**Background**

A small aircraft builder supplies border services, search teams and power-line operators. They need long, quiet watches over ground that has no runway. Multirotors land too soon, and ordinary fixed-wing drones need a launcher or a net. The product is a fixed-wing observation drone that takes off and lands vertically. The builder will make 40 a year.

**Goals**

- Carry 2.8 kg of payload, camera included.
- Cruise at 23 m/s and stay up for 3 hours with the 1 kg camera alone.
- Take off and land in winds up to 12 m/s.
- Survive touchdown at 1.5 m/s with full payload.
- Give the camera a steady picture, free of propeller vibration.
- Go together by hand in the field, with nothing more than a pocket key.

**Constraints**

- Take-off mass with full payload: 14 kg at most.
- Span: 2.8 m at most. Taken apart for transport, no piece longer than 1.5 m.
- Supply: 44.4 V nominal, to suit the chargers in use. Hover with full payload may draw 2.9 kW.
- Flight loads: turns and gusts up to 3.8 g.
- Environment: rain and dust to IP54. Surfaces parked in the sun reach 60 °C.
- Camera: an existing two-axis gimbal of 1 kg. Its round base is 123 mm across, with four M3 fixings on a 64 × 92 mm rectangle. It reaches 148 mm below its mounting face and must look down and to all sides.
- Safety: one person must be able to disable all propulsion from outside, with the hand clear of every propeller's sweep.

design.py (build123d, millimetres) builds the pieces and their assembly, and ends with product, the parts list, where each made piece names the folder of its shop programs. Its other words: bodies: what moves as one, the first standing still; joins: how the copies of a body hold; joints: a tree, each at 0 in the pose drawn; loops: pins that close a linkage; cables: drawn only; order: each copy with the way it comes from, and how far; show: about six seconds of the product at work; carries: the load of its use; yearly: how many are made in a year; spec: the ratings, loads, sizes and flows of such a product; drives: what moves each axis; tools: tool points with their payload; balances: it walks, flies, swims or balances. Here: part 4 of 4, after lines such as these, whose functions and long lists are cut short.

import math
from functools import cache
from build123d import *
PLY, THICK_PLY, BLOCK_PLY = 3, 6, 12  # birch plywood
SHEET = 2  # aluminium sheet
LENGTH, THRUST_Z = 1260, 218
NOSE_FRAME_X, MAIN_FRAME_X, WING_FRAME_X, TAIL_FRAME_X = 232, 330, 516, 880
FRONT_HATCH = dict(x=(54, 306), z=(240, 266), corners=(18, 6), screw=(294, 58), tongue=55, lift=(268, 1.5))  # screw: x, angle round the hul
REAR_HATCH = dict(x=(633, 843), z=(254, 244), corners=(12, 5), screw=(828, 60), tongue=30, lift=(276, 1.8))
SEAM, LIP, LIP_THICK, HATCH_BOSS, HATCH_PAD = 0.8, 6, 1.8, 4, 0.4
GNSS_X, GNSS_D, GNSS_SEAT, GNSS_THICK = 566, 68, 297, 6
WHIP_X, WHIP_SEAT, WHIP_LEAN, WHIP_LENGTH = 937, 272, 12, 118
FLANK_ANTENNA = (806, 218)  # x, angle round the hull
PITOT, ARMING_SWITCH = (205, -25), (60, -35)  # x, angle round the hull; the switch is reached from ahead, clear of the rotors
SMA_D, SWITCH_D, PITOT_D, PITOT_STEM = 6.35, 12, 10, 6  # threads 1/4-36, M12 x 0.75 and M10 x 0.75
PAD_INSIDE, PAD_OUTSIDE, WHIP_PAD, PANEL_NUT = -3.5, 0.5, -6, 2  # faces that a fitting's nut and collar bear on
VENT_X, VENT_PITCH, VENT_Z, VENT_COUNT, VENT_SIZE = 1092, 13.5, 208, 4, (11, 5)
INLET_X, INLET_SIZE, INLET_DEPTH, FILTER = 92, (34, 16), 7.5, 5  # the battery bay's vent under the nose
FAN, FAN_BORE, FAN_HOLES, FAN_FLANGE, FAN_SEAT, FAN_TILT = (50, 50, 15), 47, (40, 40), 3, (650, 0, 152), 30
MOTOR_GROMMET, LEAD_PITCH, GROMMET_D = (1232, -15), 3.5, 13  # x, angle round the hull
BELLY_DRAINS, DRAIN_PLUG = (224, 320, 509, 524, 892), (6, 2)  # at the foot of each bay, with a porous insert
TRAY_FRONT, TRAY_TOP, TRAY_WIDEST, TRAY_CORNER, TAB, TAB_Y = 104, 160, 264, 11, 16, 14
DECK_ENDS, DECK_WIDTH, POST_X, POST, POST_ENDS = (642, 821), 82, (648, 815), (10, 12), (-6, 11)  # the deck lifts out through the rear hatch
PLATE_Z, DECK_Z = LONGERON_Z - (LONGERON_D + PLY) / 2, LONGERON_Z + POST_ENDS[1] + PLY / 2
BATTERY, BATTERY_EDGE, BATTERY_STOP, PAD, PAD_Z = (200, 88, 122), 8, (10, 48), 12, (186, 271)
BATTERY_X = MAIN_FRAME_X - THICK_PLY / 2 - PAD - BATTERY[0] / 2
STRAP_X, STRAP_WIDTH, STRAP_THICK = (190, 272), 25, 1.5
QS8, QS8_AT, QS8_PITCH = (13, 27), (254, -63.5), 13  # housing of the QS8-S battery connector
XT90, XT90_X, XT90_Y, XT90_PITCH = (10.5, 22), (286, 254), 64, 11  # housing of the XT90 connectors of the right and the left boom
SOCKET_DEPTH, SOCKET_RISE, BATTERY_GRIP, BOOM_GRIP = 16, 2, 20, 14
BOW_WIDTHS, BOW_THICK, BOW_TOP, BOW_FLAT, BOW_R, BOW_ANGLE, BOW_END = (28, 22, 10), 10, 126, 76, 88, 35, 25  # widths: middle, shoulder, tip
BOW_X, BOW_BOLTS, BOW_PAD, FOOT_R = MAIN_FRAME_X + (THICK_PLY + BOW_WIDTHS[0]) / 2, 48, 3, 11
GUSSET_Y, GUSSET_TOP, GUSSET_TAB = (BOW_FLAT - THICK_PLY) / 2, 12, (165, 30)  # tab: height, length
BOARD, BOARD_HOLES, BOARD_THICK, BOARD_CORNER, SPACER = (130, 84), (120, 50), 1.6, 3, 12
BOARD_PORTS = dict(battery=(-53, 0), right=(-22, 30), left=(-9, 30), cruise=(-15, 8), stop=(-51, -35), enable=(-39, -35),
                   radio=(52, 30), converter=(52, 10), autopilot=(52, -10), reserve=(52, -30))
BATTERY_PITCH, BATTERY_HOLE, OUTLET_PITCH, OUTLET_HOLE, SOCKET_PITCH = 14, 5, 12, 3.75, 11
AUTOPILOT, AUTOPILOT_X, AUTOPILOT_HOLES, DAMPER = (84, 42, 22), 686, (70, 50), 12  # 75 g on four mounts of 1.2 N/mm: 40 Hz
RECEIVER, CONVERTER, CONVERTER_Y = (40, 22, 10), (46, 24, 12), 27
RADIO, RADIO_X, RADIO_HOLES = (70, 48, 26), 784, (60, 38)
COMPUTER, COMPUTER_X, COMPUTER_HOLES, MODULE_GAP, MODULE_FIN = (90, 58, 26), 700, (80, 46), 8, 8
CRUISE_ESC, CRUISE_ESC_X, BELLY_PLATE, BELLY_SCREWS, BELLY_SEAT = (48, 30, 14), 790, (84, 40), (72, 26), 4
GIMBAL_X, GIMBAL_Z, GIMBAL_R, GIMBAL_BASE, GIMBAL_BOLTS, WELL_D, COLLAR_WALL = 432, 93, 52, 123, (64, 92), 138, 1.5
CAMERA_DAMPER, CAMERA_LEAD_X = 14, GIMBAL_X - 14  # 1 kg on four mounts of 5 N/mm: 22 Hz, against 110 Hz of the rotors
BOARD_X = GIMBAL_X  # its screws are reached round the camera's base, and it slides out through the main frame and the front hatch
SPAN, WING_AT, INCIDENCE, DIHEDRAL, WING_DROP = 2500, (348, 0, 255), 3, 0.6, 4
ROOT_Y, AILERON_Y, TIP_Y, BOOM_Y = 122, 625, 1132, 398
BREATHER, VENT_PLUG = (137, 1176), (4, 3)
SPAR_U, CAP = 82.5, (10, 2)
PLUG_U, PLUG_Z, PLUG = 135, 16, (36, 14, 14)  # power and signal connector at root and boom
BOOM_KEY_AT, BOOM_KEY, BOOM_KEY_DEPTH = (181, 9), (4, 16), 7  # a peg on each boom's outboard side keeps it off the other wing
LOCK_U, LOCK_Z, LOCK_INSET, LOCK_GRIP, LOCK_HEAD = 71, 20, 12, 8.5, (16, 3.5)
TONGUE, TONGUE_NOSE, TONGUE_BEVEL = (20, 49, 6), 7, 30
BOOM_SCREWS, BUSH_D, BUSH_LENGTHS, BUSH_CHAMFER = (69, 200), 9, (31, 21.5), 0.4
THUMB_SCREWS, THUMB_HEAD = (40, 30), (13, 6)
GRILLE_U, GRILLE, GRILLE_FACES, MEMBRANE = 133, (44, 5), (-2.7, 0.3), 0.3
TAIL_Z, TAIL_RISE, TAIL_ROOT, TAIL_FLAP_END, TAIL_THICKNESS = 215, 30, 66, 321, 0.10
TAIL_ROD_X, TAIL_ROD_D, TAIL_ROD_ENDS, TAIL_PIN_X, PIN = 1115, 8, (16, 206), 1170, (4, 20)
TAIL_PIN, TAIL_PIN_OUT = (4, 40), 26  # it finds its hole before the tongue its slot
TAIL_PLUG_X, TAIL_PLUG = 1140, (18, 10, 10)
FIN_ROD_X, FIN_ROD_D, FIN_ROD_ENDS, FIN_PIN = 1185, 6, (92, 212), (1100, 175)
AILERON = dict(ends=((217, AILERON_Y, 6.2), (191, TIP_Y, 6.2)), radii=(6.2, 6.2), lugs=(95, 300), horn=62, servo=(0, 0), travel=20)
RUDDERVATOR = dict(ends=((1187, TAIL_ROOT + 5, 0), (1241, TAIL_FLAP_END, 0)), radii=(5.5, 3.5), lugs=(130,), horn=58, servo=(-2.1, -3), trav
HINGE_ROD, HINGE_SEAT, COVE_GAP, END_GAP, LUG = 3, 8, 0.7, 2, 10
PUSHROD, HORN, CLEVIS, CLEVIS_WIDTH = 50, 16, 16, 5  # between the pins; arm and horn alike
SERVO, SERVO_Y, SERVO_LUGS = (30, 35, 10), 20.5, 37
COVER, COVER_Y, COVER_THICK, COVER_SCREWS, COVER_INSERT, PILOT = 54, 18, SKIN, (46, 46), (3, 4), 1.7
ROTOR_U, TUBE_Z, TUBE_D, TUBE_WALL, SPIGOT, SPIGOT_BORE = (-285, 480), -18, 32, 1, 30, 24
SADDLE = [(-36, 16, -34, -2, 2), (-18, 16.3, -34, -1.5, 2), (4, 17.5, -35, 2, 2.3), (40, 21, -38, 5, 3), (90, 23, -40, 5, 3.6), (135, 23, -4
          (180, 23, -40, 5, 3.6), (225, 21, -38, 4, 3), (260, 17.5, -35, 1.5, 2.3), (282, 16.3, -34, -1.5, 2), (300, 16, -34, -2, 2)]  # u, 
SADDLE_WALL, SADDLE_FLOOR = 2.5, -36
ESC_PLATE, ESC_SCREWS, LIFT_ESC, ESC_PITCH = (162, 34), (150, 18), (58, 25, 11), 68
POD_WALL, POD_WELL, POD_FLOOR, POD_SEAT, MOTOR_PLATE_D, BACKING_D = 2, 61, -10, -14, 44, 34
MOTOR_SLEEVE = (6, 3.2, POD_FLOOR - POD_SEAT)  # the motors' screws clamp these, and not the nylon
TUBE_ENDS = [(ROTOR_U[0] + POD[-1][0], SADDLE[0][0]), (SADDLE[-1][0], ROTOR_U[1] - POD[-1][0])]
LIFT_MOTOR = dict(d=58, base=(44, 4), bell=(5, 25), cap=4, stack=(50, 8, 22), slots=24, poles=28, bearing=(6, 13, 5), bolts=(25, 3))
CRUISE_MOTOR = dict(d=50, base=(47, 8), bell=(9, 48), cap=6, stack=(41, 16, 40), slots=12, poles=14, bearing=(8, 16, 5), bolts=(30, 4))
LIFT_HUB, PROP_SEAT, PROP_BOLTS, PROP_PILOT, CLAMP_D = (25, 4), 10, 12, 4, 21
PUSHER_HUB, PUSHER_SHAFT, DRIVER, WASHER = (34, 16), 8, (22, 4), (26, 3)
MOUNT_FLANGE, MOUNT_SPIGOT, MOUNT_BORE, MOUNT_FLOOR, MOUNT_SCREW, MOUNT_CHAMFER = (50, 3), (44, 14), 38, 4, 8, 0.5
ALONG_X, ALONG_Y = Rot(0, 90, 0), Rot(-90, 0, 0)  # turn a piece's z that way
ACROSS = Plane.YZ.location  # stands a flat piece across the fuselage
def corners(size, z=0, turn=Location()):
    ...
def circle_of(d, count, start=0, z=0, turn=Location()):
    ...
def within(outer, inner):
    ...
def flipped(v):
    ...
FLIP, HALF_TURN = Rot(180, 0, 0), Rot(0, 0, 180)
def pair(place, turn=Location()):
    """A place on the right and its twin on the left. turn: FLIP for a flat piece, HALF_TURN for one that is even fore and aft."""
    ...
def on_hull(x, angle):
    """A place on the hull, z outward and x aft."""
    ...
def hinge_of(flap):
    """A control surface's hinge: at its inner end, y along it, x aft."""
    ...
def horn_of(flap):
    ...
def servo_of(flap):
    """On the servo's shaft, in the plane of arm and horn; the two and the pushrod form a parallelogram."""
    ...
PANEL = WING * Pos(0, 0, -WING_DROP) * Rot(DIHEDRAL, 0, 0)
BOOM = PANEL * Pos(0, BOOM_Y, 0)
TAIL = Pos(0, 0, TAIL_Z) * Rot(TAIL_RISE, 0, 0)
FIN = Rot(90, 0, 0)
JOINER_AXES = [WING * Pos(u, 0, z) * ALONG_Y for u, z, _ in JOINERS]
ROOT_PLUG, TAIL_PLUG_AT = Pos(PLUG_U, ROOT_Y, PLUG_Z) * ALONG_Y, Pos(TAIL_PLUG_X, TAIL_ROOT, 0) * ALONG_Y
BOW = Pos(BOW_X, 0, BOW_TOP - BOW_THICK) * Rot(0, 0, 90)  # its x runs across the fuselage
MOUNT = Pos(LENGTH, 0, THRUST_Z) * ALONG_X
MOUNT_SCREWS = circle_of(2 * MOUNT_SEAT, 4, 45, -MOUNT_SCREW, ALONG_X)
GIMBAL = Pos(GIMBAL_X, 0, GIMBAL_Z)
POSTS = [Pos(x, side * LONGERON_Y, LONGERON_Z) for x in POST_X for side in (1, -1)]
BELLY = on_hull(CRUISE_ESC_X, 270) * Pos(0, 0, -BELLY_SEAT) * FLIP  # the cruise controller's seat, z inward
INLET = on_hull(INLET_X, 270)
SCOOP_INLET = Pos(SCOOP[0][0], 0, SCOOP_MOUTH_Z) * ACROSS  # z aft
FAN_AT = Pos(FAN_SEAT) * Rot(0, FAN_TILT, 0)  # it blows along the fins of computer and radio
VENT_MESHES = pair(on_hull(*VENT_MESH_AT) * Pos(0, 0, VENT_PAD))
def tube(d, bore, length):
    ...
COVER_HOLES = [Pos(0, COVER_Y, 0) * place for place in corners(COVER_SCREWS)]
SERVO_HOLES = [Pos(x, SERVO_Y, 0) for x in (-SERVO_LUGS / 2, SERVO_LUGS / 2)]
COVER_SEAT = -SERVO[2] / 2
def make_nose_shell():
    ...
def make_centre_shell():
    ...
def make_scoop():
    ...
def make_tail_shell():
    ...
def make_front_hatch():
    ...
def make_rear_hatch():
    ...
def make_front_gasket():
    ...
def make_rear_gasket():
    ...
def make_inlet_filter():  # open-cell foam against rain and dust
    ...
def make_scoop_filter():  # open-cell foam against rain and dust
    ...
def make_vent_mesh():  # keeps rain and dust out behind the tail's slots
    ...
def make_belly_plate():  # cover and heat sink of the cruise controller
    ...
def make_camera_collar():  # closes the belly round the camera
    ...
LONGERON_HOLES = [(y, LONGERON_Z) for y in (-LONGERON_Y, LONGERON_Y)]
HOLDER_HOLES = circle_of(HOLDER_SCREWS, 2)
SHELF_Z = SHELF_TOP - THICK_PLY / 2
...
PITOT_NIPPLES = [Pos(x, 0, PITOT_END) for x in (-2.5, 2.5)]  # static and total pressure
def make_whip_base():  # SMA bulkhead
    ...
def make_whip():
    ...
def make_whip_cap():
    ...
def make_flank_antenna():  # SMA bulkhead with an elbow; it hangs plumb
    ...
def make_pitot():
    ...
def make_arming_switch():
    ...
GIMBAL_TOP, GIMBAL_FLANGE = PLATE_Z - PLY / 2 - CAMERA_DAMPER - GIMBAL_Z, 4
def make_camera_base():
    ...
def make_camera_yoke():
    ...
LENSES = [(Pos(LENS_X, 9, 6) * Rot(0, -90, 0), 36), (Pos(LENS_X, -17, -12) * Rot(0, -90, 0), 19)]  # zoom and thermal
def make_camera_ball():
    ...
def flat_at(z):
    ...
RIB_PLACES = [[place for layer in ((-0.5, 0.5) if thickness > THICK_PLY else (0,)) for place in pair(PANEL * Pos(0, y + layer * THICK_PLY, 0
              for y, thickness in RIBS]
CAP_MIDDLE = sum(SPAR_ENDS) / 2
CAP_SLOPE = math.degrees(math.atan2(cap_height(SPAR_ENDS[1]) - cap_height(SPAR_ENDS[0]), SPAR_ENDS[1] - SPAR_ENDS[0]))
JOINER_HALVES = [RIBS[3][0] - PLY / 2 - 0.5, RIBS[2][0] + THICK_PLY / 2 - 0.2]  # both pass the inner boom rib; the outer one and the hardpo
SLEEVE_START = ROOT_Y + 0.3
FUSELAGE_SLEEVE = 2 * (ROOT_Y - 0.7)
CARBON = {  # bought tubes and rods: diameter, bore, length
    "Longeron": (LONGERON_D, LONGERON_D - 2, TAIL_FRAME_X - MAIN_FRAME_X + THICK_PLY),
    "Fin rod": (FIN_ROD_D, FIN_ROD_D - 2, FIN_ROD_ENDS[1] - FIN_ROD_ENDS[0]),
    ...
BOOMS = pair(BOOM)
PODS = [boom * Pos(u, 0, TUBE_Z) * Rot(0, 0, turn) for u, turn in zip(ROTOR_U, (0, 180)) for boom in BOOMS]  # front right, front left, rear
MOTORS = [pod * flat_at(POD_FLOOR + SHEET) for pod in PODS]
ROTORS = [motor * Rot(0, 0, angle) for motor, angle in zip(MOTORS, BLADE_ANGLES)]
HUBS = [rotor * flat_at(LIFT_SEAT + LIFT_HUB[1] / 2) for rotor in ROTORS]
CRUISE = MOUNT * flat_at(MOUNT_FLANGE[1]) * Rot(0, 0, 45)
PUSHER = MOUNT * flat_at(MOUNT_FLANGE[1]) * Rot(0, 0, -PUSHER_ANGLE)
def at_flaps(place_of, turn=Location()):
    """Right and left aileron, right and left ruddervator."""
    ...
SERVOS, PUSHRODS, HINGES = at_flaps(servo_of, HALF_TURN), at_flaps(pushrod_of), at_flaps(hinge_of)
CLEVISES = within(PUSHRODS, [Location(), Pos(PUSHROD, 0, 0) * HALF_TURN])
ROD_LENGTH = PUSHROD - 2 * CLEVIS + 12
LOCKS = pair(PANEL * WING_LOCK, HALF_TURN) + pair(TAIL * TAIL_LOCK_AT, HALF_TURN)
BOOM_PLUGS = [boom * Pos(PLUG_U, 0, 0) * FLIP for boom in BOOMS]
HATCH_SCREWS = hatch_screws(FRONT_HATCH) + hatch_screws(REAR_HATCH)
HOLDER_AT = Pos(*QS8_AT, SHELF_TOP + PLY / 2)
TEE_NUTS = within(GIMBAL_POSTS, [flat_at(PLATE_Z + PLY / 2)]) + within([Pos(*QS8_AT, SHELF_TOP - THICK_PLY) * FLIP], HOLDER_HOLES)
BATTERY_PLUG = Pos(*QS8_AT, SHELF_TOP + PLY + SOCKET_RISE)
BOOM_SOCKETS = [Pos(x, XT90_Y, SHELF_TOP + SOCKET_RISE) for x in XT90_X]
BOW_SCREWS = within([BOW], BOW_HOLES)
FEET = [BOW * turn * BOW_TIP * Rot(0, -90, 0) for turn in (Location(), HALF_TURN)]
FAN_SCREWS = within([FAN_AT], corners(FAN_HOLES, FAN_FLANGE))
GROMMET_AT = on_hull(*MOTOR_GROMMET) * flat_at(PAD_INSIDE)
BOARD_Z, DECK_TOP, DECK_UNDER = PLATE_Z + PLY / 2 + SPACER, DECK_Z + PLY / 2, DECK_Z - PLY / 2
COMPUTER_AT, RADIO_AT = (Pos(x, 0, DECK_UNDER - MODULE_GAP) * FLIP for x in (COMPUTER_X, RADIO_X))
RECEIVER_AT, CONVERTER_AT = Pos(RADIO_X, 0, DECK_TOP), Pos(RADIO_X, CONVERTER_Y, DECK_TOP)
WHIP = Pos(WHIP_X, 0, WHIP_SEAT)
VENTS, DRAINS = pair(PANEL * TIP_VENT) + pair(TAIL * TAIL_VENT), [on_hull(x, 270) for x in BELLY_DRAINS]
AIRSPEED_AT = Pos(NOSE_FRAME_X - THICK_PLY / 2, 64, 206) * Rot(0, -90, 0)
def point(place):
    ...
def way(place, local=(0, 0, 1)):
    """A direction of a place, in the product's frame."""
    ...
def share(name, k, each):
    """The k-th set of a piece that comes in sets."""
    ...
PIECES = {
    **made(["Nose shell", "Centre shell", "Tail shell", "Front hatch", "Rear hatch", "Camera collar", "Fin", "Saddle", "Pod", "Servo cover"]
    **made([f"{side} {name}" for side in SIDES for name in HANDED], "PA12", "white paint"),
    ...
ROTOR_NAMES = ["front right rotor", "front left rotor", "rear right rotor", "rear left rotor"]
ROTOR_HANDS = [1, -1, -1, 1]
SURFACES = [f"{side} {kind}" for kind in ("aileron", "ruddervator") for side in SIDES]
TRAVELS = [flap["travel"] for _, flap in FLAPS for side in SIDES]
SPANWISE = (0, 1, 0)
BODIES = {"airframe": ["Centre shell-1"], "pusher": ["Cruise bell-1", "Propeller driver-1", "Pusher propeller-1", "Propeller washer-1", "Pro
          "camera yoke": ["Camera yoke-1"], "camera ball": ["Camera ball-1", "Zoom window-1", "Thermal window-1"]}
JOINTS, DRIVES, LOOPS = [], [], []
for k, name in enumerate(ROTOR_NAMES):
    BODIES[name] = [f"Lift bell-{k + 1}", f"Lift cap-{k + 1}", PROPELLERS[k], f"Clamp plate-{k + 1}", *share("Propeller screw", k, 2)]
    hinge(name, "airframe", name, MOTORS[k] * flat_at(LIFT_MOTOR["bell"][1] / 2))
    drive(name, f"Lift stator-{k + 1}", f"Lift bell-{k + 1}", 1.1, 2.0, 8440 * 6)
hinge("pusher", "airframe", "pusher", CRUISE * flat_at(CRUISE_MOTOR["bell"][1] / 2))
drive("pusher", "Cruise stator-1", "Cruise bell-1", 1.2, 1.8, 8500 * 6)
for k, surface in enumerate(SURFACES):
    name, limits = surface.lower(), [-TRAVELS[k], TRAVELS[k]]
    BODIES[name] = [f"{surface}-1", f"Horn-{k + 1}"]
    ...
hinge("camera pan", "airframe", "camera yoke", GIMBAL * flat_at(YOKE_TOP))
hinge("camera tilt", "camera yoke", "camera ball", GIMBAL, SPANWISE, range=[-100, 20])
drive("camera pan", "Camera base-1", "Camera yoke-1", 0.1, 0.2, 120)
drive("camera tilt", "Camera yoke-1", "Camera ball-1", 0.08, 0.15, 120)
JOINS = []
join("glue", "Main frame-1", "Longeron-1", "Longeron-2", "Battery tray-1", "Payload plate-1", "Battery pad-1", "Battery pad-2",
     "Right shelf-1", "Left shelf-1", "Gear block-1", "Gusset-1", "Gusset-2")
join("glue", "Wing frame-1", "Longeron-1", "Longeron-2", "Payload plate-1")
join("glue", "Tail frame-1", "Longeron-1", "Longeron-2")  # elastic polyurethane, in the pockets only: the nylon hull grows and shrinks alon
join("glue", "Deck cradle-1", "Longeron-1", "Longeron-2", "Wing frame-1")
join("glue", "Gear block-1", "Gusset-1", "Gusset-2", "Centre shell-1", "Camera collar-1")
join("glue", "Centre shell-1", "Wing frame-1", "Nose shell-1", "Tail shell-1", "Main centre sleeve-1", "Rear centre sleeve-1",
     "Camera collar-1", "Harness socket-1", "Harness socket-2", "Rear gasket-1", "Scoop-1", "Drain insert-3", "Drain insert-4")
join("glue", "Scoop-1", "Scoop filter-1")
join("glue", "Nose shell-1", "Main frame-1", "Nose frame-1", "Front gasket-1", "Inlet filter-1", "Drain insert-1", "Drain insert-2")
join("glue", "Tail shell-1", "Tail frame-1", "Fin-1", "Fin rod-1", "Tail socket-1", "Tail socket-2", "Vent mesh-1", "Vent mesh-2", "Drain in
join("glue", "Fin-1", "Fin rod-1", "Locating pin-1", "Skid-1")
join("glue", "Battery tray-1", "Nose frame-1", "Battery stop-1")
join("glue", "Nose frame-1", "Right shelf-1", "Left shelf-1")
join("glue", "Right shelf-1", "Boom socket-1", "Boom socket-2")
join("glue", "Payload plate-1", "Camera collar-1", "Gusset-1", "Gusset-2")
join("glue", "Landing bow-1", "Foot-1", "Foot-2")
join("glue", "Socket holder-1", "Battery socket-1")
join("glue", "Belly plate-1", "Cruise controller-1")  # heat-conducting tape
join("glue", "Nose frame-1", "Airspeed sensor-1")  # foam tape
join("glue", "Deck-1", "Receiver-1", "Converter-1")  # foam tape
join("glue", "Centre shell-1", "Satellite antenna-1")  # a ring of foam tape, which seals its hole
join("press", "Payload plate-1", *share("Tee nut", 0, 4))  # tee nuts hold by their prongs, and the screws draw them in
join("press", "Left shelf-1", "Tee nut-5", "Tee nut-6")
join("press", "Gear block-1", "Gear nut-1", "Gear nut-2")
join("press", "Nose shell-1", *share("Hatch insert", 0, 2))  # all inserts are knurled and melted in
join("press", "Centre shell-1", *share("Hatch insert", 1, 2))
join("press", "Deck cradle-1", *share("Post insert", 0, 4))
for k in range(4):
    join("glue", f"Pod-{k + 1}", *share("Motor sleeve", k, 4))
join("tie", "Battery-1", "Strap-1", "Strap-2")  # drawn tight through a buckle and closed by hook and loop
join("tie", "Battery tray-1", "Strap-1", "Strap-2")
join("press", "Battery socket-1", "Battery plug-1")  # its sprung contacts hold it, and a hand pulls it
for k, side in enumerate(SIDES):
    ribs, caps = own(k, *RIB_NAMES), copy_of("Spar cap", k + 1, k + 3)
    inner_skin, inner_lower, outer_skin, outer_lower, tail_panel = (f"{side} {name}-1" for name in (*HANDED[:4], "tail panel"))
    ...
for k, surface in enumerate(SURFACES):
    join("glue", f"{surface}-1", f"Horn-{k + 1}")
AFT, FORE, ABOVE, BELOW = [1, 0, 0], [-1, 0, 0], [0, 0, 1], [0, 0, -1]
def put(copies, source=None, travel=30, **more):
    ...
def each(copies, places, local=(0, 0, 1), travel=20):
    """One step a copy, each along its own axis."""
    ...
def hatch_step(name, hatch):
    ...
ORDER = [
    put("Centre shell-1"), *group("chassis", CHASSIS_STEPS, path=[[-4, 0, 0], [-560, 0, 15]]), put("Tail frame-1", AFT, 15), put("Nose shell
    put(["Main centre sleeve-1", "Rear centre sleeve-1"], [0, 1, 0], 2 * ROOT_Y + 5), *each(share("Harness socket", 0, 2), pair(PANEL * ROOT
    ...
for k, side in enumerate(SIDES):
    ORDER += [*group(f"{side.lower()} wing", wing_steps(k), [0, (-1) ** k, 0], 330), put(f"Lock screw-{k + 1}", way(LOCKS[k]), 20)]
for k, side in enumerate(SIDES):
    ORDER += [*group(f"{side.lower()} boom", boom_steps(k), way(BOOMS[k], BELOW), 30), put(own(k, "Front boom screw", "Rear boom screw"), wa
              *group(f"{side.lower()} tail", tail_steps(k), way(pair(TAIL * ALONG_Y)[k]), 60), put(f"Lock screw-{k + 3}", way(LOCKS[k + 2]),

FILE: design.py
ORDER += [
    put("Pusher propeller-1", AFT, 35), put("Propeller washer-1", AFT, 20), put("Propeller nut-1", AFT, 15),
    put("Battery-1", path=[[0, 0, 7], [-35, 0, 0], [0, 0, 160]]), put(share("Strap", 0, 2), in_place="tied"), put("Battery plug-1", path=[[0, 0, 8], [0, 4, 0], [0, 0, 90]]),
    hatch_step("Front hatch-1", FRONT_HATCH), hatch_step("Rear hatch-1", REAR_HATCH),
    *each(share("Hatch washer", 0, 4), HATCH_SCREWS, travel=5), *each(share("Hatch screw", 0, 4), HATCH_SCREWS, travel=15)]

# ---------------------------------------------------------------- cables
# Supply rails, all from the battery through its 200 A fuse, the anti-spark plug and the board's shunt:
#   44.4 V  65 A in hover, 178 A for seconds in transition, to which the controllers are limited: 8 AWG to the board,
#           12 AWG to each boom (32 A, 68 A for seconds) and to the cruise controller (11 A, 40 A at most)
#   5 V 1 A   fuse F1, regulator U2: autopilot, receiver, satellite receiver, airspeed sensor and the enable line, 0.9 A in all
#   5 V 1 A   fuse F2, regulator U3: the autopilot's reserve inlet, which takes over if the first fails; diodes D2 and D3
#             feed the enable line from whichever of the two is alive
#   12 V 1 A  fuse F3, regulator U4: radio
#   12 V 5 A  fuse F4, converter: the autopilot's servo rail, four servos of 0.8 A at stall, and the fan, 3.4 A in all
#   15 V 3 A  fuse F5, converter: computer, and through it the camera, 2 A in all
# No two of the board's sockets are alike: JST XH with 2 pins for the arming switch, 3 for the reserve supply, 4 for the enable line,
# 5 for the radio and 6 for the autopilot; the converter's, which carries the battery's voltage, is a JST VH with 4.
# Lift motors: 60 A controllers in the saddles, three leads each through the boom tubes; throttle from the autopilot over root and boom plugs.
# Cruise motor: 80 A controller on the belly plate, three leads through the tail cone and a grommet; throttle from the autopilot.
# The controllers find the rotors' position from the windings and brake electrically: there are no encoders or brakes.
# Servos: autopilot outputs, three-core leads over the root plugs and the tail plugs. Camera: its own drivers, one cable to the computer.
# Sensors: satellite receiver, airspeed sensor, and the board's current and voltage signals, each to a socket of the autopilot.
# Command: the receiver and the radio each have their own lead to the autopilot; only the video goes through the computer.
# Stop: the arming switch opens the enable line of all five controllers, whatever the autopilot does; the remote motor cut
# takes their throttle; the battery plug cuts the supply.

CABLES = []
RED, BLACK, SIGNAL, COAX = "red rubber", "black rubber", "#d8a020 rubber", "#a07850 plastic"
SERVO_LEAD = (BLACK, RED, SIGNAL)


def cable(d, colours, *corner_points, frame=Location(), mirrored=False, across=(0.3, 0.2, 1)):
    """A lead along a line of points, with its corners rounded. Several colours give cores side by side."""
    line = [(frame * Pos(p)).position for p in corner_points]
    line = [flipped(p) for p in line] if mirrored else line
    legs = [b - a for a, b in zip(line, line[1:])]
    headings = [leg.normalized() for leg in legs]
    bends = [0, *(math.tan(math.radians(a.get_angle(b)) / 2) + 0.01 for a, b in zip(headings, headings[1:])), 0]
    radii = [leg.length / (bends[k] + bends[k + 1] + 1e-9) for k, leg in enumerate(legs)]
    marks = [(line[0], headings[0])]
    for k, corner in enumerate(line[1:-1]):
        back = bends[k + 1] * min(radii[k], radii[k + 1], 60)
        marks += [(corner - headings[k] * back, headings[k]), (corner + headings[k + 1] * back, headings[k + 1])]
    marks.append((line[-1], headings[-1]))
    marks = marks[:1] + [mark for before, mark in zip(marks, marks[1:]) if (mark[0] - before[0]).length > 0.5]
    cores = [colours] if isinstance(colours, str) else colours
    for n, colour in enumerate(cores):
        side, last, through = (Vector(across) - headings[0] * headings[0].dot(Vector(across))).normalized(), headings[0], []
        for p, heading in marks:
            side, last = side - (last + heading) * side.dot(heading) / (1 + last.dot(heading)), heading
            through.append(["airframe", point(Pos(p + side * d * (n - (len(cores) - 1) / 2))), point(Pos(heading))])
        CABLES.append({"d": d, "finish": colour, "through": through})


def out_of(place, length, local=(1, 0, 0)):
    """The first two points of a lead that leaves a socket."""
    return [place.position, (place * Pos(Vector(local) * length)).position]


def from_board(port, rise, dx=0, dy=0):
    return out_of(Pos(BOARD_X + dx, dy, BOARD_Z + BOARD_THICK) * Pos(BOARD_PORTS[port]), rise, ABOVE)


def from_autopilot(side, k, length=16):
    return out_of(Pos(AUTOPILOT_X, 0, DECK_TOP + DAMPER) * socket_at(AUTOPILOT, side, k), length)


def from_computer(side, k, length=16):
    return out_of(COMPUTER_AT * socket_at(COMPUTER, side, k), length)


def from_radio(side, k, length=16):
    return out_of(RADIO_AT * socket_at(RADIO, side, k), length)


def from_converter(side, k, length=16):
    return out_of(CONVERTER_AT * socket_at(CONVERTER, side, k), length)


def from_root(u, length, sign=1):
    ends = out_of(PANEL * ROOT_PLUG * Pos(u, 0, -PLUG[2]), length, BELOW)
    return ends if sign > 0 else [flipped(p) for p in ends]


def from_cruise_controller(end, y, length, z=8):
    return out_of(BELLY * Pos(end * CRUISE_ESC[0] / 2, 0, z) * Pos(0, y * way(BELLY, SPANWISE)[1], 0), length, (end, 0, 0))


for pole, colour in ((1, RED), (-1, BLACK)):
    # Battery to plug; socket to board
    plug, y = BATTERY_PLUG * Pos(0, -pole * QS8_PITCH / 2, 0), -57 - 4 * pole
    top = out_of(plug * flat_at(BATTERY_GRIP), 18.5 + 5.5 * pole, ABOVE)
    cable(5.5, colour, *top, (QS8_AT[0], -BATTERY[1] / 2, top[1].Z + 1.8 * (1 - pole)))
    cable(5.5, colour, *out_of(plug * flat_at(-SOCKET_DEPTH), 19, BELOW), (284, y, 194), (314, y, 243 + 3 * pole), (348 + 3 * pole, y, 243 + 3 * pole),
          *from_board("battery", 25 + 6 * pole, dy=pole * BATTERY_PITCH / 2)[::-1])
    # Board to cruise controller
    dy = pole * OUTLET_PITCH / 2
    cable(4, colour, *from_board("cruise", 18, dy=dy), (480, 20 + 2.5 * pole, 237), (540, 20 + 2.5 * pole, 230), (600, 22 + 2.5 * pole, 180), (635, 38 + 2.5 * pole, 166), (690, 38 + 2.5 * pole, 160),
          *from_cruise_controller(-1, 4 * pole, 30)[::-1])
    for k, (port, socket) in enumerate(zip(("right", "left"), BOOM_SOCKETS)):
        # Board to a boom's plug; its socket to the wing's root
        contact, y = socket * Pos(0, pole * XT90_PITCH / 2, 0), 57 + 2.5 * pole
        cable(4, colour, *from_board(port, 18 + 9 * k, dy=dy), (355, y, 240 + 8 * k), (322, y, 243 + 7 * k), *[(292, y, 273)] * k,
              *out_of(contact * flat_at(BOOM_GRIP), 20 + 8 * k, ABOVE)[::-1])
        y, root = 62 + 2.5 * pole, from_root(-9 - 4 * pole, 44 - 2.5 * pole + 110 * k, (-1) ** k)
        cable(4, colour, *out_of(contact * flat_at(-SOCKET_DEPTH), 14 + 8 * k, BELOW), (343 + 4 * k, y, 196 - 8 * k), (385, y, 234 - 7 * k), (440 + 14 * k, y, 234 - 7 * k), *root[::-1])
for k, sign in enumerate((1, -1)):
    # Root socket to autopilot and to the board's enable line; root plug to boom socket and aileron servo
    cable(3.5, SIGNAL, *from_root(8, 70, sign), (WING_FRAME_X + 25, 30 * sign, 243), *from_autopilot(180, -sign, 24)[::-1])
    cable(1.5, SIGNAL, *from_board("enable", 26 + 3 * k, dy=2.5 * sign), (470, -30 - 6 * k, 247), *from_root(2, 50, sign)[::-1])
    for u, d, colour in ((-13, 4, RED), (-5, 4, BLACK), (3, 2.5, SIGNAL)):
        cable(d, colour, (PLUG_U + u, ROOT_Y + PLUG[2], PLUG_Z), (PLUG_U + u, 260, 13), (PLUG_U + u, BOOM_Y - 30, PLUG[2] + 2), (PLUG_U + u, BOOM_Y, PLUG[2] + d / 2), frame=PANEL, mirrored=k)
    cable(1.2, SERVO_LEAD, (PLUG_U + 11, ROOT_Y + PLUG[2], PLUG_Z), (PLUG_U + 11, 260, 13), (PLUG_U + 11, BOOM_Y - 30, 16.5), (PLUG_U + 11, BOOM_Y + 30, 16.5), (120, AILERON_Y - 40, 12), (120, AILERON_Y + 40, 11),
          *out_of(servo_of(AILERON) * Pos(-SERVO[0] / 2, SERVO_Y + 11, 3.5), 26, FORE)[::-1], frame=PANEL, mirrored=k)
    # Autopilot to tail socket; tail plug to ruddervator servo
    tail_in = [(TAIL * Pos(TAIL_PLUG_X, y, 0)).position for y in (24, TAIL_ROOT - TAIL_PLUG[2])]
    cable(1.2, SERVO_LEAD, *from_autopilot(0, 1, 12), (756, 14, 248), (880, 14, 244), (1000, 14, 234), (1112, 7, 238), *tail_in, mirrored=k)
    cable(1.2, SERVO_LEAD, (TAIL_PLUG_X, TAIL_ROOT + TAIL_PLUG[2], 0), (TAIL_PLUG_X, 100, 0.5),
          *out_of(servo_of(RUDDERVATOR) * Pos(-10, SERVO_Y - SERVO[1] / 2, 2.5), 18, (0, -1, 0))[::-1], frame=TAIL, mirrored=k, across=AFT)
    # Boom plug to controllers; controllers to lift motors
    for end, rotor_u, mouth in ((-1, ROTOR_U[0], SADDLE[1][0]), (1, ROTOR_U[1], SADDLE[-2][0])):
        for y, d, colour in ((-4, 3, RED), (0, 1.5, SIGNAL), (4, 3, BLACK)):
            cable(d, colour, (PLUG_U + end * PLUG[0] / 2, y, -10), (PLUG_U + end * 34, y, -10), (PLUG_U + end * 34, y, SADDLE_FLOOR + LIFT_ESC[2]), frame=BOOMS[k])
        for y in (-3, 0, 3):
            start = PLUG_U + end * (ESC_PITCH + LIFT_ESC[0]) / 2
            cable(2.5, BLACK, (start, y, -28.5), (start + end * 20, y, -28.5), (mouth - end * 20, y, TUBE_Z - 6),
                  (rotor_u - end * math.sqrt((LIFT_MOTOR["base"][0] / 2) ** 2 - y * y), y, TUBE_Z - 6), frame=BOOMS[k])
# Cruise motor, with its throttle and its enable line
for k in (-1, 0, 1):
    hole = GROMMET_AT * Pos(0, k * LEAD_PITCH, 0)
    through = [(hole * flat_at(z)).position for z in (-11.5, -1.5, 5.5, 15.5)]
    base = Pos(LENGTH + MOUNT_FLANGE[1] + CRUISE_MOTOR["base"][1] / 2, 0, THRUST_Z) * Rot(MOTOR_GROMMET[1] - 8.5 * k, 0, 0) * Pos(0, CRUISE_MOTOR["base"][0] / 2, 0)
    cable(3, BLACK, *from_cruise_controller(1, 4 * k, 22), (866, 4 * k, 182), (900, 4 * k, 185), (1070, 10 + 2 * k, 207 - 3.5 * k), (1150, 10, 207 - 3.5 * k),
          through[0] - (30, 0, 0), *through, *out_of(base, 14, SPANWISE)[::-1])
cable(1.5, SIGNAL, *from_autopilot(270, -1, 30), (680, -48, 172), *from_cruise_controller(-1, -8, 30)[::-1])
cable(1.5, SIGNAL, *from_board("enable", 22), (540, -46, 232), (640, -46, 174), (690, -40, 171), *from_cruise_controller(-1, -8, 30, 11)[::-1])
# Regulated supplies
cable(3.5, SIGNAL, *from_board("autopilot", 23), (560, 0, 243), *from_autopilot(180, 0, 22)[::-1])
cable(2, (RED, BLACK), *from_board("reserve", 16), (540, -22, 234), (620, -40, 240), *from_autopilot(270, -2, 22)[::-1])
cable(3.5, SIGNAL, *from_board("converter", 25), (540, 12, 244), (620, 44, 232), (745, 48, 231), *from_converter(90, 0, 13)[::-1])
cable(2, (RED, BLACK), *from_converter(180, 0, 14), (738, 42, 236), *from_autopilot(90, 1, 24)[::-1])
cable(2, (RED, BLACK), *from_converter(90, 1, 11), (745, 47, 210), *from_computer(270, 1, 20)[::-1])
cable(2, (RED, BLACK), *from_board("radio", 14), (540, 46, 230), (620, 50, 194), (740, 46, 194), *from_radio(270, -1, 25)[::-1])
# Computer to camera, autopilot and radio; converter to fan; radio and receiver to autopilot
cable(2.5, BLACK, (CAMERA_LEAD_X, 0, GIMBAL_Z + GIMBAL_TOP), (CAMERA_LEAD_X, 0, 207.5), (CAMERA_LEAD_X, 0, 215.5), (470, 0, 215.5), (530, -4, 215.5), *from_computer(180, 1, 50)[::-1])
cable(1.2, (RED, BLACK), *out_of(FAN_AT * Pos(-FAN_BORE / 2 - 1.3, 0, 9), 12, FORE), (606, 22, 182), (622, 55, 186), (690, 60, 202), (770, 59, 226),
      *from_converter(90, -1, 20)[::-1], across=SPANWISE)
cable(2.5, SIGNAL, *from_computer(90, 1, 24), *from_autopilot(270, 1, 32)[::-1])
cable(3, BLACK, *from_computer(270, 0, 14), (735, 40, 183), *from_radio(270, 0, 18)[::-1])
cable(2.5, SIGNAL, *from_radio(270, 1, 28), (770, 56, 240), *from_autopilot(90, 0, 34)[::-1])
cable(2, SIGNAL, *out_of(RECEIVER_AT * socket_at(RECEIVER, 180, 0), 14), *from_autopilot(0, 0, 14)[::-1])
# Satellite receiver, arming switch, airspeed sensor with its two hoses, and both aerials
cable(2.5, SIGNAL, (GNSS_X, 0, GNSS_SEAT - 6), (GNSS_X, 0, 274), (640, -42, 256), *from_autopilot(270, 0, 28)[::-1])
cable(2, SIGNAL, *out_of(on_hull(*ARMING_SWITCH) * flat_at(SWITCH_END), 12, BELOW), (110, 56, 225), (232, 81, 235), (300, 80, 235), (326, 62, 233), (350, 48, 233),
      (362, 20, 254), *from_board("stop", 36)[::-1])
cable(2, SIGNAL, *out_of(AIRSPEED_AT * Pos(AIRSPEED[0] / 2, 0, 7), 22), (250, 81, 238), (300, 81, 238), (322, 64, 237), (340, 64, 237), (370, 70, 242), (440, 72, 242), (505, 50, 240),
      (660, 52, 256), *from_autopilot(90, -1, 18)[::-1])
for nipple, side in zip(PITOT_NIPPLES, (1, -1)):
    cable(4, "clear", *out_of(on_hull(*PITOT) * nipple * flat_at(-NIPPLE), 17.5 - 2.5 * side, BELOW), (160 + 3 * side, 53 + 2 * side, 173 + 2.5 * side),
          *out_of(AIRSPEED_AT * Pos(-4 * side, 0, AIRSPEED[2] + 5), 64 - 3 * side, ABOVE)[::-1])
cable(2, COAX, (WHIP_X, 0, WHIP_SEAT + WHIP_PAD - PANEL_NUT - 2), (WHIP_X, 0, 225), *from_radio(0, 0, 30)[::-1])
cable(2, COAX, *out_of(on_hull(*FLANK_ANTENNA) * flat_at(SMA_END), 8, BELOW), (850, -18, 180), *from_radio(0, 1, 30)[::-1])


PAYLOAD, LIFT_THRUST, CRUISE_THRUST = 2.8, 62, 59  # kg, and N at the governed top speed


def rotors(turns):
    return {name: hand * 360 * turns for name, hand in zip(ROTOR_NAMES, ROTOR_HANDS)}


def surfaces(roll, pitch):
    return {f"{surface.lower()} servo": travel * amount for surface, travel, amount in zip(SURFACES, TRAVELS, (roll, -roll, pitch, pitch))}


if __name__ == "__main__":
    assembly = Compound(children=[
        Location() * make_centre_shell(),  # Centre shell-1
        Location() * make_nose_shell(),  # Nose shell-1
        Location() * make_tail_shell(),  # Tail shell-1
        Location() * make_front_hatch(),  # Front hatch-1
        Location() * make_rear_hatch(),  # Rear hatch-1
        *[place * flat_at(-HATCH_BOSS) * hanging(4, 3, 6) for place in HATCH_SCREWS],  # Hatch insert
        *[place * flat_at(HATCH_PAD) * tube(7, 3.2, 0.5) for place in HATCH_SCREWS],  # Hatch washer
        *[place * flat_at(HATCH_PAD + 0.5) * button_screw(3, 10) for place in HATCH_SCREWS],  # Hatch screw
        Location() * make_front_gasket(),  # Front gasket-1
        Location() * make_rear_gasket(),  # Rear gasket-1
        INLET * flat_at(-INLET_DEPTH) * make_inlet_filter(),  # Inlet filter-1
        Location() * make_scoop(),  # Scoop-1
        SCOOP_INLET * make_scoop_filter(),  # Scoop filter-1
        FAN_AT * make_fan(),  # Fan-1
        *[place * tapping_screw(2.9, 9.5) for place in FAN_SCREWS],  # Fan screw
        *[place * make_vent_mesh() for place in VENT_MESHES],  # Vent mesh
        Location() * make_camera_collar(),  # Camera collar-1
        Pos(NOSE_FRAME_X, 0, 0) * ACROSS * make_nose_frame(),  # Nose frame-1
        Pos(MAIN_FRAME_X, 0, 0) * ACROSS * make_main_frame(),  # Main frame-1
        Pos(WING_FRAME_X, 0, 0) * ACROSS * make_wing_frame(),  # Wing frame-1
        Pos(TAIL_FRAME_X, 0, 0) * ACROSS * make_tail_frame(),  # Tail frame-1
        *[Pos(MAIN_FRAME_X - THICK_PLY / 2, *spot) * ALONG_X * tube(*CARBON["Longeron"]) for spot in LONGERON_HOLES],  # Longeron
        flat_at(TRAY_TOP - PLY / 2) * make_battery_tray(),  # Battery tray-1
        flat_at(PLATE_Z) * make_payload_plate(),  # Payload plate-1
        flat_at(DECK_Z) * make_deck(),  # Deck-1
        Location() * make_deck_cradle(),  # Deck cradle-1
        *[place * flat_at(POST_ENDS[1]) * hanging(4, 3, 6) for place in POSTS],  # Post insert
        *[place * flat_at(POST_ENDS[1] + PLY) * button_screw(3, 8) for place in POSTS],  # Deck screw
        Pos(BATTERY_X - (BATTERY[0] + BATTERY_STOP[0]) / 2, 0, TRAY_TOP + THICK_PLY / 2) * make_battery_stop(),  # Battery stop-1
        *[Pos(MAIN_FRAME_X - (THICK_PLY + PAD) / 2, 0, z) * ACROSS * make_battery_pad() for z in PAD_Z],  # Battery pad
        flat_at(SHELF_Z) * make_right_shelf(),  # Right shelf-1
        flat_at(SHELF_Z) * make_left_shelf(),  # Left shelf-1
        *[Pos(0, side * GUSSET_Y, 0) * Rot(90, 0, 0) * make_gusset() for side in (1, -1)],  # Gusset

        BOW * flat_at(BOW_THICK + BOW_PAD + BLOCK_PLY / 2) * make_gear_block(),  # Gear block-1
        *[place * flat_at(BOW_THICK + BOW_PAD + BLOCK_PLY) * tee_nut(GEAR_NUT, 5) for place in BOW_SCREWS],  # Gear nut
        BOW * flat_at(BOW_THICK + BOW_PAD / 2) * make_bow_pad(),  # Bow pad-1
        BOW * make_landing_bow(),  # Landing bow-1
        *[place * FLIP * tube(10, 5.3, 1) for place in BOW_SCREWS],  # Bow washer
        *[place * FLIP * flat_at(1) * button_screw(5, 25) for place in BOW_SCREWS],  # Bow screw
        *[place * make_foot() for place in FEET],  # Foot
        Location() * make_fin(),  # Fin-1
        FIN * make_skid(),  # Skid-1
        Pos(FIN_ROD_X, 0, FIN_ROD_ENDS[0]) * tube(*CARBON["Fin rod"]),  # Fin rod-1
        Pos(FIN_PIN[0], 0, FIN_PIN[1]) * dowel(*PIN),  # Locating pin-1
        *[place * make_tail_pin() for place in pair(TAIL * Pos(TAIL_PIN_X, TAIL_ROOT - TAIL_PIN_OUT, 0) * ALONG_Y)],  # Tail pin

        JOINER_AXES[0] * flat_at(-FUSELAGE_SLEEVE / 2) * tube(*CARBON["Main centre sleeve"]),  # Main centre sleeve-1
        JOINER_AXES[1] * flat_at(-FUSELAGE_SLEEVE / 2) * tube(*CARBON["Rear centre sleeve"]),  # Rear centre sleeve-1
        JOINER_AXES[0] * flat_at(-JOINER_HALVES[0]) * joiner(*CARBON["Main joiner"]),  # Main joiner-1
        JOINER_AXES[1] * flat_at(-JOINER_HALVES[1]) * joiner(*CARBON["Rear joiner"]),  # Rear joiner-1
        *[place * tube(*CARBON["Main wing sleeve"]) for place in pair(JOINER_AXES[0] * flat_at(SLEEVE_START))],  # Main wing sleeve
        *[place * tube(*CARBON["Rear wing sleeve"]) for place in pair(JOINER_AXES[1] * flat_at(SLEEVE_START))],  # Rear wing sleeve
        PANEL * make_right_inner_skin(),  # Right inner skin-1
        PANEL * make_right_outer_skin(),  # Right outer skin-1
        PANEL * make_right_inner_lower_skin(),  # Right inner lower skin-1
        PANEL * make_right_outer_lower_skin(),  # Right outer lower skin-1
        PANEL * make_right_tip(),  # Right tip-1
        PANEL * make_right_aileron(),  # Right aileron-1
        pair(PANEL)[1] * make_left_inner_skin(),  # Left inner skin-1
        pair(PANEL)[1] * make_left_outer_skin(),  # Left outer skin-1
        pair(PANEL)[1] * make_left_inner_lower_skin(),  # Left inner lower skin-1
        pair(PANEL)[1] * make_left_outer_lower_skin(),  # Left outer lower skin-1
        pair(PANEL)[1] * make_left_tip(),  # Left tip-1
        pair(PANEL)[1] * make_left_aileron(),  # Left aileron-1
        *[place * make_root_rib() for place in RIB_PLACES[0]],  # Root rib
        *[place * make_inner_rib() for place in RIB_PLACES[1]],  # Inner rib
        *[place * make_inner_boom_rib() for place in RIB_PLACES[2]],  # Inner boom rib
        *[place * make_outer_boom_rib() for place in RIB_PLACES[3]],  # Outer boom rib
        *[place * make_splice_rib() for place in RIB_PLACES[4]],  # Splice rib
        *[place * make_servo_rib() for place in RIB_PLACES[5]],  # Servo rib
        *[place * make_outer_rib() for place in RIB_PLACES[6]],  # Outer rib
        *[place * make_tip_rib() for place in RIB_PLACES[7]],  # Tip rib
        *[place * make_spar_web() for place in pair(PANEL * Pos(SPAR_U, 0, 0) * ACROSS, FLIP)],  # Spar web
        *[place * make_spar_cap() for place in pair(PANEL * Pos(SPAR_U, CAP_MIDDLE, CAP_FLOOR)) + pair(PANEL * Pos(SPAR_U, CAP_MIDDLE, cap_height(CAP_MIDDLE)) * Rot(CAP_SLOPE, 0, 0))],  # Spar cap
        *[boom * flat_at(CAP_FLOOR + BLOCK_PLY / 2) * make_front_hardpoint() for boom in BOOMS],  # Front hardpoint
        *[place * make_rear_hardpoint() for place in pair(BOOM * flat_at(CAP_FLOOR + BLOCK_PLY / 2), FLIP)],  # Rear hardpoint
        *[boom * Pos(BOOM_SCREWS[0], 0, 0) * make_front_bush() for boom in BOOMS],  # Front bush
        *[boom * Pos(BOOM_SCREWS[1], 0, 0) * make_rear_bush() for boom in BOOMS],  # Rear bush
        *[place * make_grille() for place in pair(PANEL * GRILLE_AT)],  # Grille
        *[place * flat_at(GRILLE_FACES[0] - MEMBRANE) * make_vent_membrane() for place in pair(PANEL * GRILLE_AT)],  # Vent membrane
        *[place * flat_at(0.2) * hanging(VENT_PLUG[0], 0, VENT_PLUG[1]) for place in VENTS],  # Breather
        *[place * flat_at(0.2) * hanging(DRAIN_PLUG[0], 0, DRAIN_PLUG[1]) for place in DRAINS],  # Drain insert
        PANEL * make_right_servo_frame(),  # Right servo frame-1
        pair(PANEL)[1] * make_left_servo_frame(),  # Left servo frame-1
        *[place * make_tongue() for place in LOCKS],  # Tongue
        *[place * flat_at(TONGUE[2] / 2 + LOCK_GRIP) * thumb_screw(4, 14, LOCK_HEAD) for place in LOCKS],  # Lock screw
        *[place * make_harness_socket() for place in pair(PANEL * ROOT_PLUG) + BOOM_PLUGS],  # Harness socket
        *[place * make_harness_plug() for place in pair(PANEL * ROOT_PLUG) + BOOM_PLUGS],  # Harness plug

        TAIL * make_right_tail_panel(),  # Right tail panel-1
        TAIL * make_right_ruddervator(),  # Right ruddervator-1
        pair(TAIL)[1] * make_left_tail_panel(),  # Left tail panel-1
        pair(TAIL)[1] * make_left_ruddervator(),  # Left ruddervator-1
        *[place * joiner(*CARBON["Tail rod"]) for place in pair(TAIL * Pos(TAIL_ROD_X, TAIL_ROD_ENDS[0], 0) * ALONG_Y)],  # Tail rod
        *[place * make_tail_socket() for place in pair(TAIL * TAIL_PLUG_AT)],  # Tail socket
        *[place * make_tail_plug() for place in pair(TAIL * TAIL_PLUG_AT)],  # Tail plug
        *[place * tube(*CARBON["Aileron rod"]) for place in pair(PANEL * hinge_of(AILERON) * ALONG_Y * flat_at(-HINGE_SEAT))],  # Aileron rod
        *[place * tube(*CARBON["Ruddervator rod"]) for place in pair(TAIL * hinge_of(RUDDERVATOR) * ALONG_Y * flat_at(-4.5))],  # Ruddervator rod
        *[place * make_horn() for place in at_flaps(lambda flap: horn_of(flap) * Rot(90, 0, 0), FLIP)],  # Horn
        *[place * make_servo_cover() for place in SERVOS],  # Servo cover
        *[place * make_servo_case() for place in SERVOS],  # Servo case
        *[place * make_servo_arm() for place in SERVOS],  # Servo arm
        *[place * flat_at(3) * tapping_screw(2.2, 6.5) for place in within(SERVOS, SERVO_HOLES)],  # Servo screw
        *[place * flat_at(COVER_SEAT - COVER_THICK) * FLIP * cap_screw(2, 5) for place in within(SERVOS, COVER_HOLES)],  # Cover screw
        *[place * flat_at(COVER_SEAT) * FLIP * hanging(COVER_INSERT[0], 2, COVER_INSERT[1]) for place in within(SERVOS, COVER_HOLES)],  # Cover insert
        *[place * Pos((PUSHROD + ROD_LENGTH) / 2, 0, 0) * ALONG_X * hanging(2, 0, ROD_LENGTH) for place in PUSHRODS],  # Pushrod
        *[place * make_clevis() for place in CLEVISES],  # Clevis
        *[place * Pos(CLEVIS, 0, 0) * ALONG_X * hexagon(4, 2, 1.6) for place in CLEVISES],  # Clevis nut
        *[place * ALONG_Y * flat_at(CLEVIS_WIDTH / 2) * cap_screw(2, 5) for place in within(PUSHRODS, [Location(), Pos(PUSHROD, 0, 0)])],  # Clevis screw

        *[boom * make_saddle() for boom in BOOMS],  # Saddle
        *[boom * Pos(u, 0, 0) * hanging(6, 5, 10) for boom in BOOMS for u in BOOM_SCREWS],  # Saddle insert
        *[place * dowel(*BOOM_KEY) for place in pair(BOOM * Pos(*BOOM_KEY_AT, -BOOM_KEY_DEPTH))],  # Boom key
        *[boom * Pos(BOOM_SCREWS[0], 0, BUSH_LENGTHS[0]) * thumb_screw(5, THUMB_SCREWS[0], THUMB_HEAD, key=4) for boom in BOOMS],  # Front boom screw
        *[boom * Pos(BOOM_SCREWS[1], 0, BUSH_LENGTHS[1]) * thumb_screw(5, THUMB_SCREWS[1], THUMB_HEAD, key=4) for boom in BOOMS],  # Rear boom screw
        *[boom * Pos(TUBE_ENDS[0][0], 0, TUBE_Z) * ALONG_X * make_front_tube() for boom in BOOMS],  # Front tube
        *[boom * Pos(TUBE_ENDS[1][0], 0, TUBE_Z) * ALONG_X * make_rear_tube() for boom in BOOMS],  # Rear tube
        *[boom * Pos(PLUG_U, 0, SADDLE_FLOOR - SHEET / 2) * make_controller_plate() for boom in BOOMS],  # Controller plate
        *[place * flat_at(-SHEET) * FLIP * tapping_screw(2.9, 9.5) for place in within(BOOMS, ESC_HOLES) + within([BELLY], corners(BELLY_SCREWS))],  # Plate screw
        *[boom * Pos(PLUG_U + side * ESC_PITCH / 2, 0, SADDLE_FLOOR) * make_lift_controller() for boom in BOOMS for side in (-1, 1)],  # Lift controller
        *[place * make_pod() for place in PODS],  # Pod
        *[place * flat_at(-SHEET / 2) * make_motor_plate() for place in MOTORS],  # Motor plate
        *[place * flat_at(POD_SEAT - SHEET / 2) * make_backing_plate() for place in PODS],  # Backing plate
        *[place * FLIP * tube(*MOTOR_SLEEVE) for place in within(within(PODS, LIFT_BOLTS), [flat_at(POD_FLOOR)]) + within([MOUNT], MOUNT_SCREWS)],  # Motor sleeve
        *[place * flat_at(POD_SEAT - SHEET) * FLIP * button_screw(3, 12) for place in within(PODS, LIFT_BOLTS)],  # Lift motor screw
        *[place * make_lift_stator() for place in MOTORS],  # Lift stator
        *[place * tube(LIFT_MOTOR["bearing"][1], LIFT_MOTOR["bearing"][0], LIFT_MOTOR["bearing"][2]) for place in within(MOTORS, bearing_seats(LIFT_MOTOR))],  # Lift bearing
        *[place * make_lift_bell() for place in ROTORS],  # Lift bell
        *[place * make_lift_cap() for place in ROTORS],  # Lift cap
        *[HUBS[k] * make_anticlockwise_propeller() for k in (0, 3)],  # Anticlockwise propeller
        *[HUBS[k] * make_clockwise_propeller() for k in (1, 2)],  # Clockwise propeller
        *[place * flat_at((LIFT_HUB[1] + SHEET) / 2) * make_clamp_plate() for place in HUBS],  # Clamp plate
        *[place * flat_at(LIFT_HUB[1] / 2 + SHEET) * button_screw(3, 10) for place in within(HUBS, PROP_HOLES)],  # Propeller screw

        MOUNT * make_pusher_mount(),  # Pusher mount-1
        *[place * button_screw(3, 8) for place in within([MOUNT], MOUNT_SCREWS)],  # Mount screw
        *[MOUNT * place * cap_screw(4, 10) for place in circle_of(CRUISE_MOTOR["bolts"][0], 4, 0, MOUNT_FLANGE[1] - MOUNT_FLOOR, FLIP)],  # Cruise motor screw
        GROMMET_AT * make_motor_grommet(),  # Motor grommet-1
        CRUISE * make_cruise_stator(),  # Cruise stator-1
        *[CRUISE * place * tube(CRUISE_MOTOR["bearing"][1], CRUISE_MOTOR["bearing"][0], CRUISE_MOTOR["bearing"][2]) for place in bearing_seats(CRUISE_MOTOR)],  # Cruise bearing
        PUSHER * make_cruise_bell(),  # Cruise bell-1
        PUSHER * flat_at(PUSHER_SEAT) * make_propeller_driver(),  # Propeller driver-1
        PUSHER * flat_at(PUSHER_SEAT + PUSHER_HUB[1] / 2) * FLIP * make_pusher_propeller(),  # Pusher propeller-1
        PUSHER * flat_at(PUSHER_SEAT + PUSHER_HUB[1]) * make_propeller_washer(),  # Propeller washer-1
        PUSHER * flat_at(PUSHER_SEAT + PUSHER_HUB[1] + WASHER[1]) * make_propeller_nut(),  # Propeller nut-1

        Pos(BATTERY_X, 0, TRAY_TOP) * make_battery(),  # Battery-1
        *[Pos(x, 0, TRAY_TOP) * make_strap() for x in STRAP_X],  # Strap
        HOLDER_AT * make_socket_holder(),  # Socket holder-1
        *[HOLDER_AT * place * flat_at(PLY / 2) * button_screw(3, 10) for place in HOLDER_HOLES],  # Holder screw
        BATTERY_PLUG * make_battery_socket(),  # Battery socket-1
        BATTERY_PLUG * make_battery_plug(),  # Battery plug-1
        *[place * make_boom_socket() for place in BOOM_SOCKETS],  # Boom socket
        *[place * make_boom_plug() for place in BOOM_SOCKETS],  # Boom plug
        Pos(BOARD_X, 0, BOARD_Z) * make_power_board(),  # Power board-1
        *[place * flat_at(BOARD_Z - SPACER) * hexagon(5.5, 3, SPACER) for place in BOARD_POSTS],  # Spacer
        *[place * flat_at(BOARD_Z + BOARD_THICK) * button_screw(3, 6) for place in BOARD_POSTS],  # Board screw
        *[place * flat_at(PLATE_Z - PLY / 2) * FLIP * button_screw(3, 8) for place in BOARD_POSTS],  # Spacer screw
        Pos(AUTOPILOT_X, 0, DECK_TOP + DAMPER) * make_autopilot(),  # Autopilot-1
        *[place * flat_at(DECK_TOP) * make_damper() for place in AUTOPILOT_POSTS],  # Damper
        *[place * flat_at(DECK_TOP + DAMPER + 2) * button_screw(3, 5) for place in AUTOPILOT_POSTS],  # Autopilot screw
        *[place * flat_at(DECK_UNDER) * FLIP * button_screw(3, 6) for place in AUTOPILOT_POSTS],  # Damper screw
        RECEIVER_AT * make_receiver(),  # Receiver-1
        CONVERTER_AT * make_converter(),  # Converter-1
        RADIO_AT * make_radio(),  # Radio-1
        *[place * flat_at(DECK_UNDER - MODULE_GAP) * tube(6, 3.2, MODULE_GAP) for place in RADIO_POSTS],  # Radio spacer
        *[place * flat_at(DECK_TOP) * button_screw(3, 16) for place in RADIO_POSTS],  # Radio screw
        COMPUTER_AT * make_computer(),  # Computer-1
        *[place * flat_at(DECK_UNDER - MODULE_GAP) * tube(6, 3.2, MODULE_GAP) for place in COMPUTER_POSTS],  # Computer spacer
        *[place * flat_at(DECK_TOP) * button_screw(3, 16) for place in COMPUTER_POSTS],  # Computer screw
        BELLY * flat_at(-SHEET / 2) * make_belly_plate(),  # Belly plate-1
        BELLY * make_cruise_controller(),  # Cruise controller-1
        AIRSPEED_AT * make_airspeed_sensor(),  # Airspeed sensor-1
        on_hull(*PITOT) * make_pitot(),  # Pitot tube-1
        on_hull(*ARMING_SWITCH) * make_arming_switch(),  # Arming switch-1
        Pos(GNSS_X, 0, GNSS_SEAT) * make_satellite_antenna(),  # Satellite antenna-1
        WHIP * make_whip_base(),  # Whip base-1
        WHIP * make_whip(),  # Whip-1
        WHIP * make_whip_cap(),  # Whip cap-1
        on_hull(*FLANK_ANTENNA) * make_flank_antenna(),  # Flank antenna-1
        on_hull(*PITOT) * flat_at(PAD_INSIDE) * FLIP * hexagon(16, PITOT_D, 5),  # Pitot nut-1
        on_hull(*ARMING_SWITCH) * flat_at(PAD_INSIDE) * FLIP * hexagon(14, SWITCH_D, PANEL_NUT),  # Panel nut-1
        *[place * FLIP * hexagon(8, SMA_D, PANEL_NUT) for place in (on_hull(*FLANK_ANTENNA) * flat_at(PAD_INSIDE), WHIP * flat_at(WHIP_PAD))],  # SMA nut
        *[place * tee_nut(TEE_NUT, 3) for place in TEE_NUTS],  # Tee nut
        Pos(CAMERA_LEAD_X, 0, PLATE_Z - PLY / 2) * make_camera_grommet(),  # Camera grommet-1
        *[place * flat_at(PLATE_Z - PLY / 2) * make_camera_damper() for place in GIMBAL_POSTS],  # Camera damper
        *[place * flat_at(GIMBAL_Z + GIMBAL_TOP - GIMBAL_FLANGE) * FLIP * cap_screw(3, 8) for place in GIMBAL_POSTS],  # Camera screw
        GIMBAL * make_camera_base(),  # Camera base-1
        GIMBAL * make_camera_yoke(),  # Camera yoke-1
        GIMBAL * make_camera_ball(),  # Camera ball-1
        GIMBAL * LENSES[0][0] * flat_at(-4) * tube(LENSES[0][1], 0, 2),  # Zoom window-1
        GIMBAL * LENSES[1][0] * flat_at(-4) * tube(LENSES[1][1], 0, 2),  # Thermal window-1
    ])

product = {
    "name": "Fixed-wing VTOL observation drone",
    "yearly": 40,
    "pieces": PIECES,
    "bodies": BODIES,
    "joins": JOINS,
    "joints": JOINTS,
    "loops": LOOPS,
    "drives": DRIVES,
    "tools": [{"on": "Payload plate-1", "at": [GIMBAL_X, 0, GIMBAL_Z], "payload_kg": PAYLOAD}],
    # the full payload takes it to 16 kg with its leads
    "carries": [{"on": ["Payload plate-1"], "newtons": round(PAYLOAD * 9.81)}],
    "balances": True,  # it flies; on the ground it stands on its legs and its fin
    "cables": CABLES,
    "order": ORDER,
    "show": [
        {"move": {**rotors(3), "camera tilt": -30}, "seconds": 1.5, "steady": True},
        {"move": {**rotors(6), "pusher": 720, **surfaces(0, -1), "camera pan": 70}, "seconds": 1.5, "steady": True},
        {"move": {**rotors(7), "pusher": 1440, **surfaces(1, 1), "camera tilt": -90}, "seconds": 1, "steady": True},
        {"move": {"pusher": 2160, **surfaces(-1, 0), "camera pan": -70, "camera tilt": -45}, "seconds": 1, "steady": True},
        {"move": {"pusher": 2880, **surfaces(0, 0), "camera pan": 0, "camera tilt": 0}, "seconds": 1, "steady": True}],
    "spec": {"grams": 12200, "size": [None, SPAN, None], "volts": 44.4, "watts": 2900, "ip": 54,
             "flows": [{"of": "air", "in": point(FAN_AT * flat_at(-10)), "out": [VENT_X, -22, VENT_Z]}],  # cooling air, from behind the scoop's filter to the mesh at the slots
             "loads": [{"on": f"Motor plate-{k + 1}", "newtons": LIFT_THRUST, "way": way(MOTORS[k]), "at": point(MOTORS[k])} for k in range(4)]
             + [{"on": "Pusher mount-1", "newtons": CRUISE_THRUST, "way": FORE, "at": point(CRUISE)}]},
}
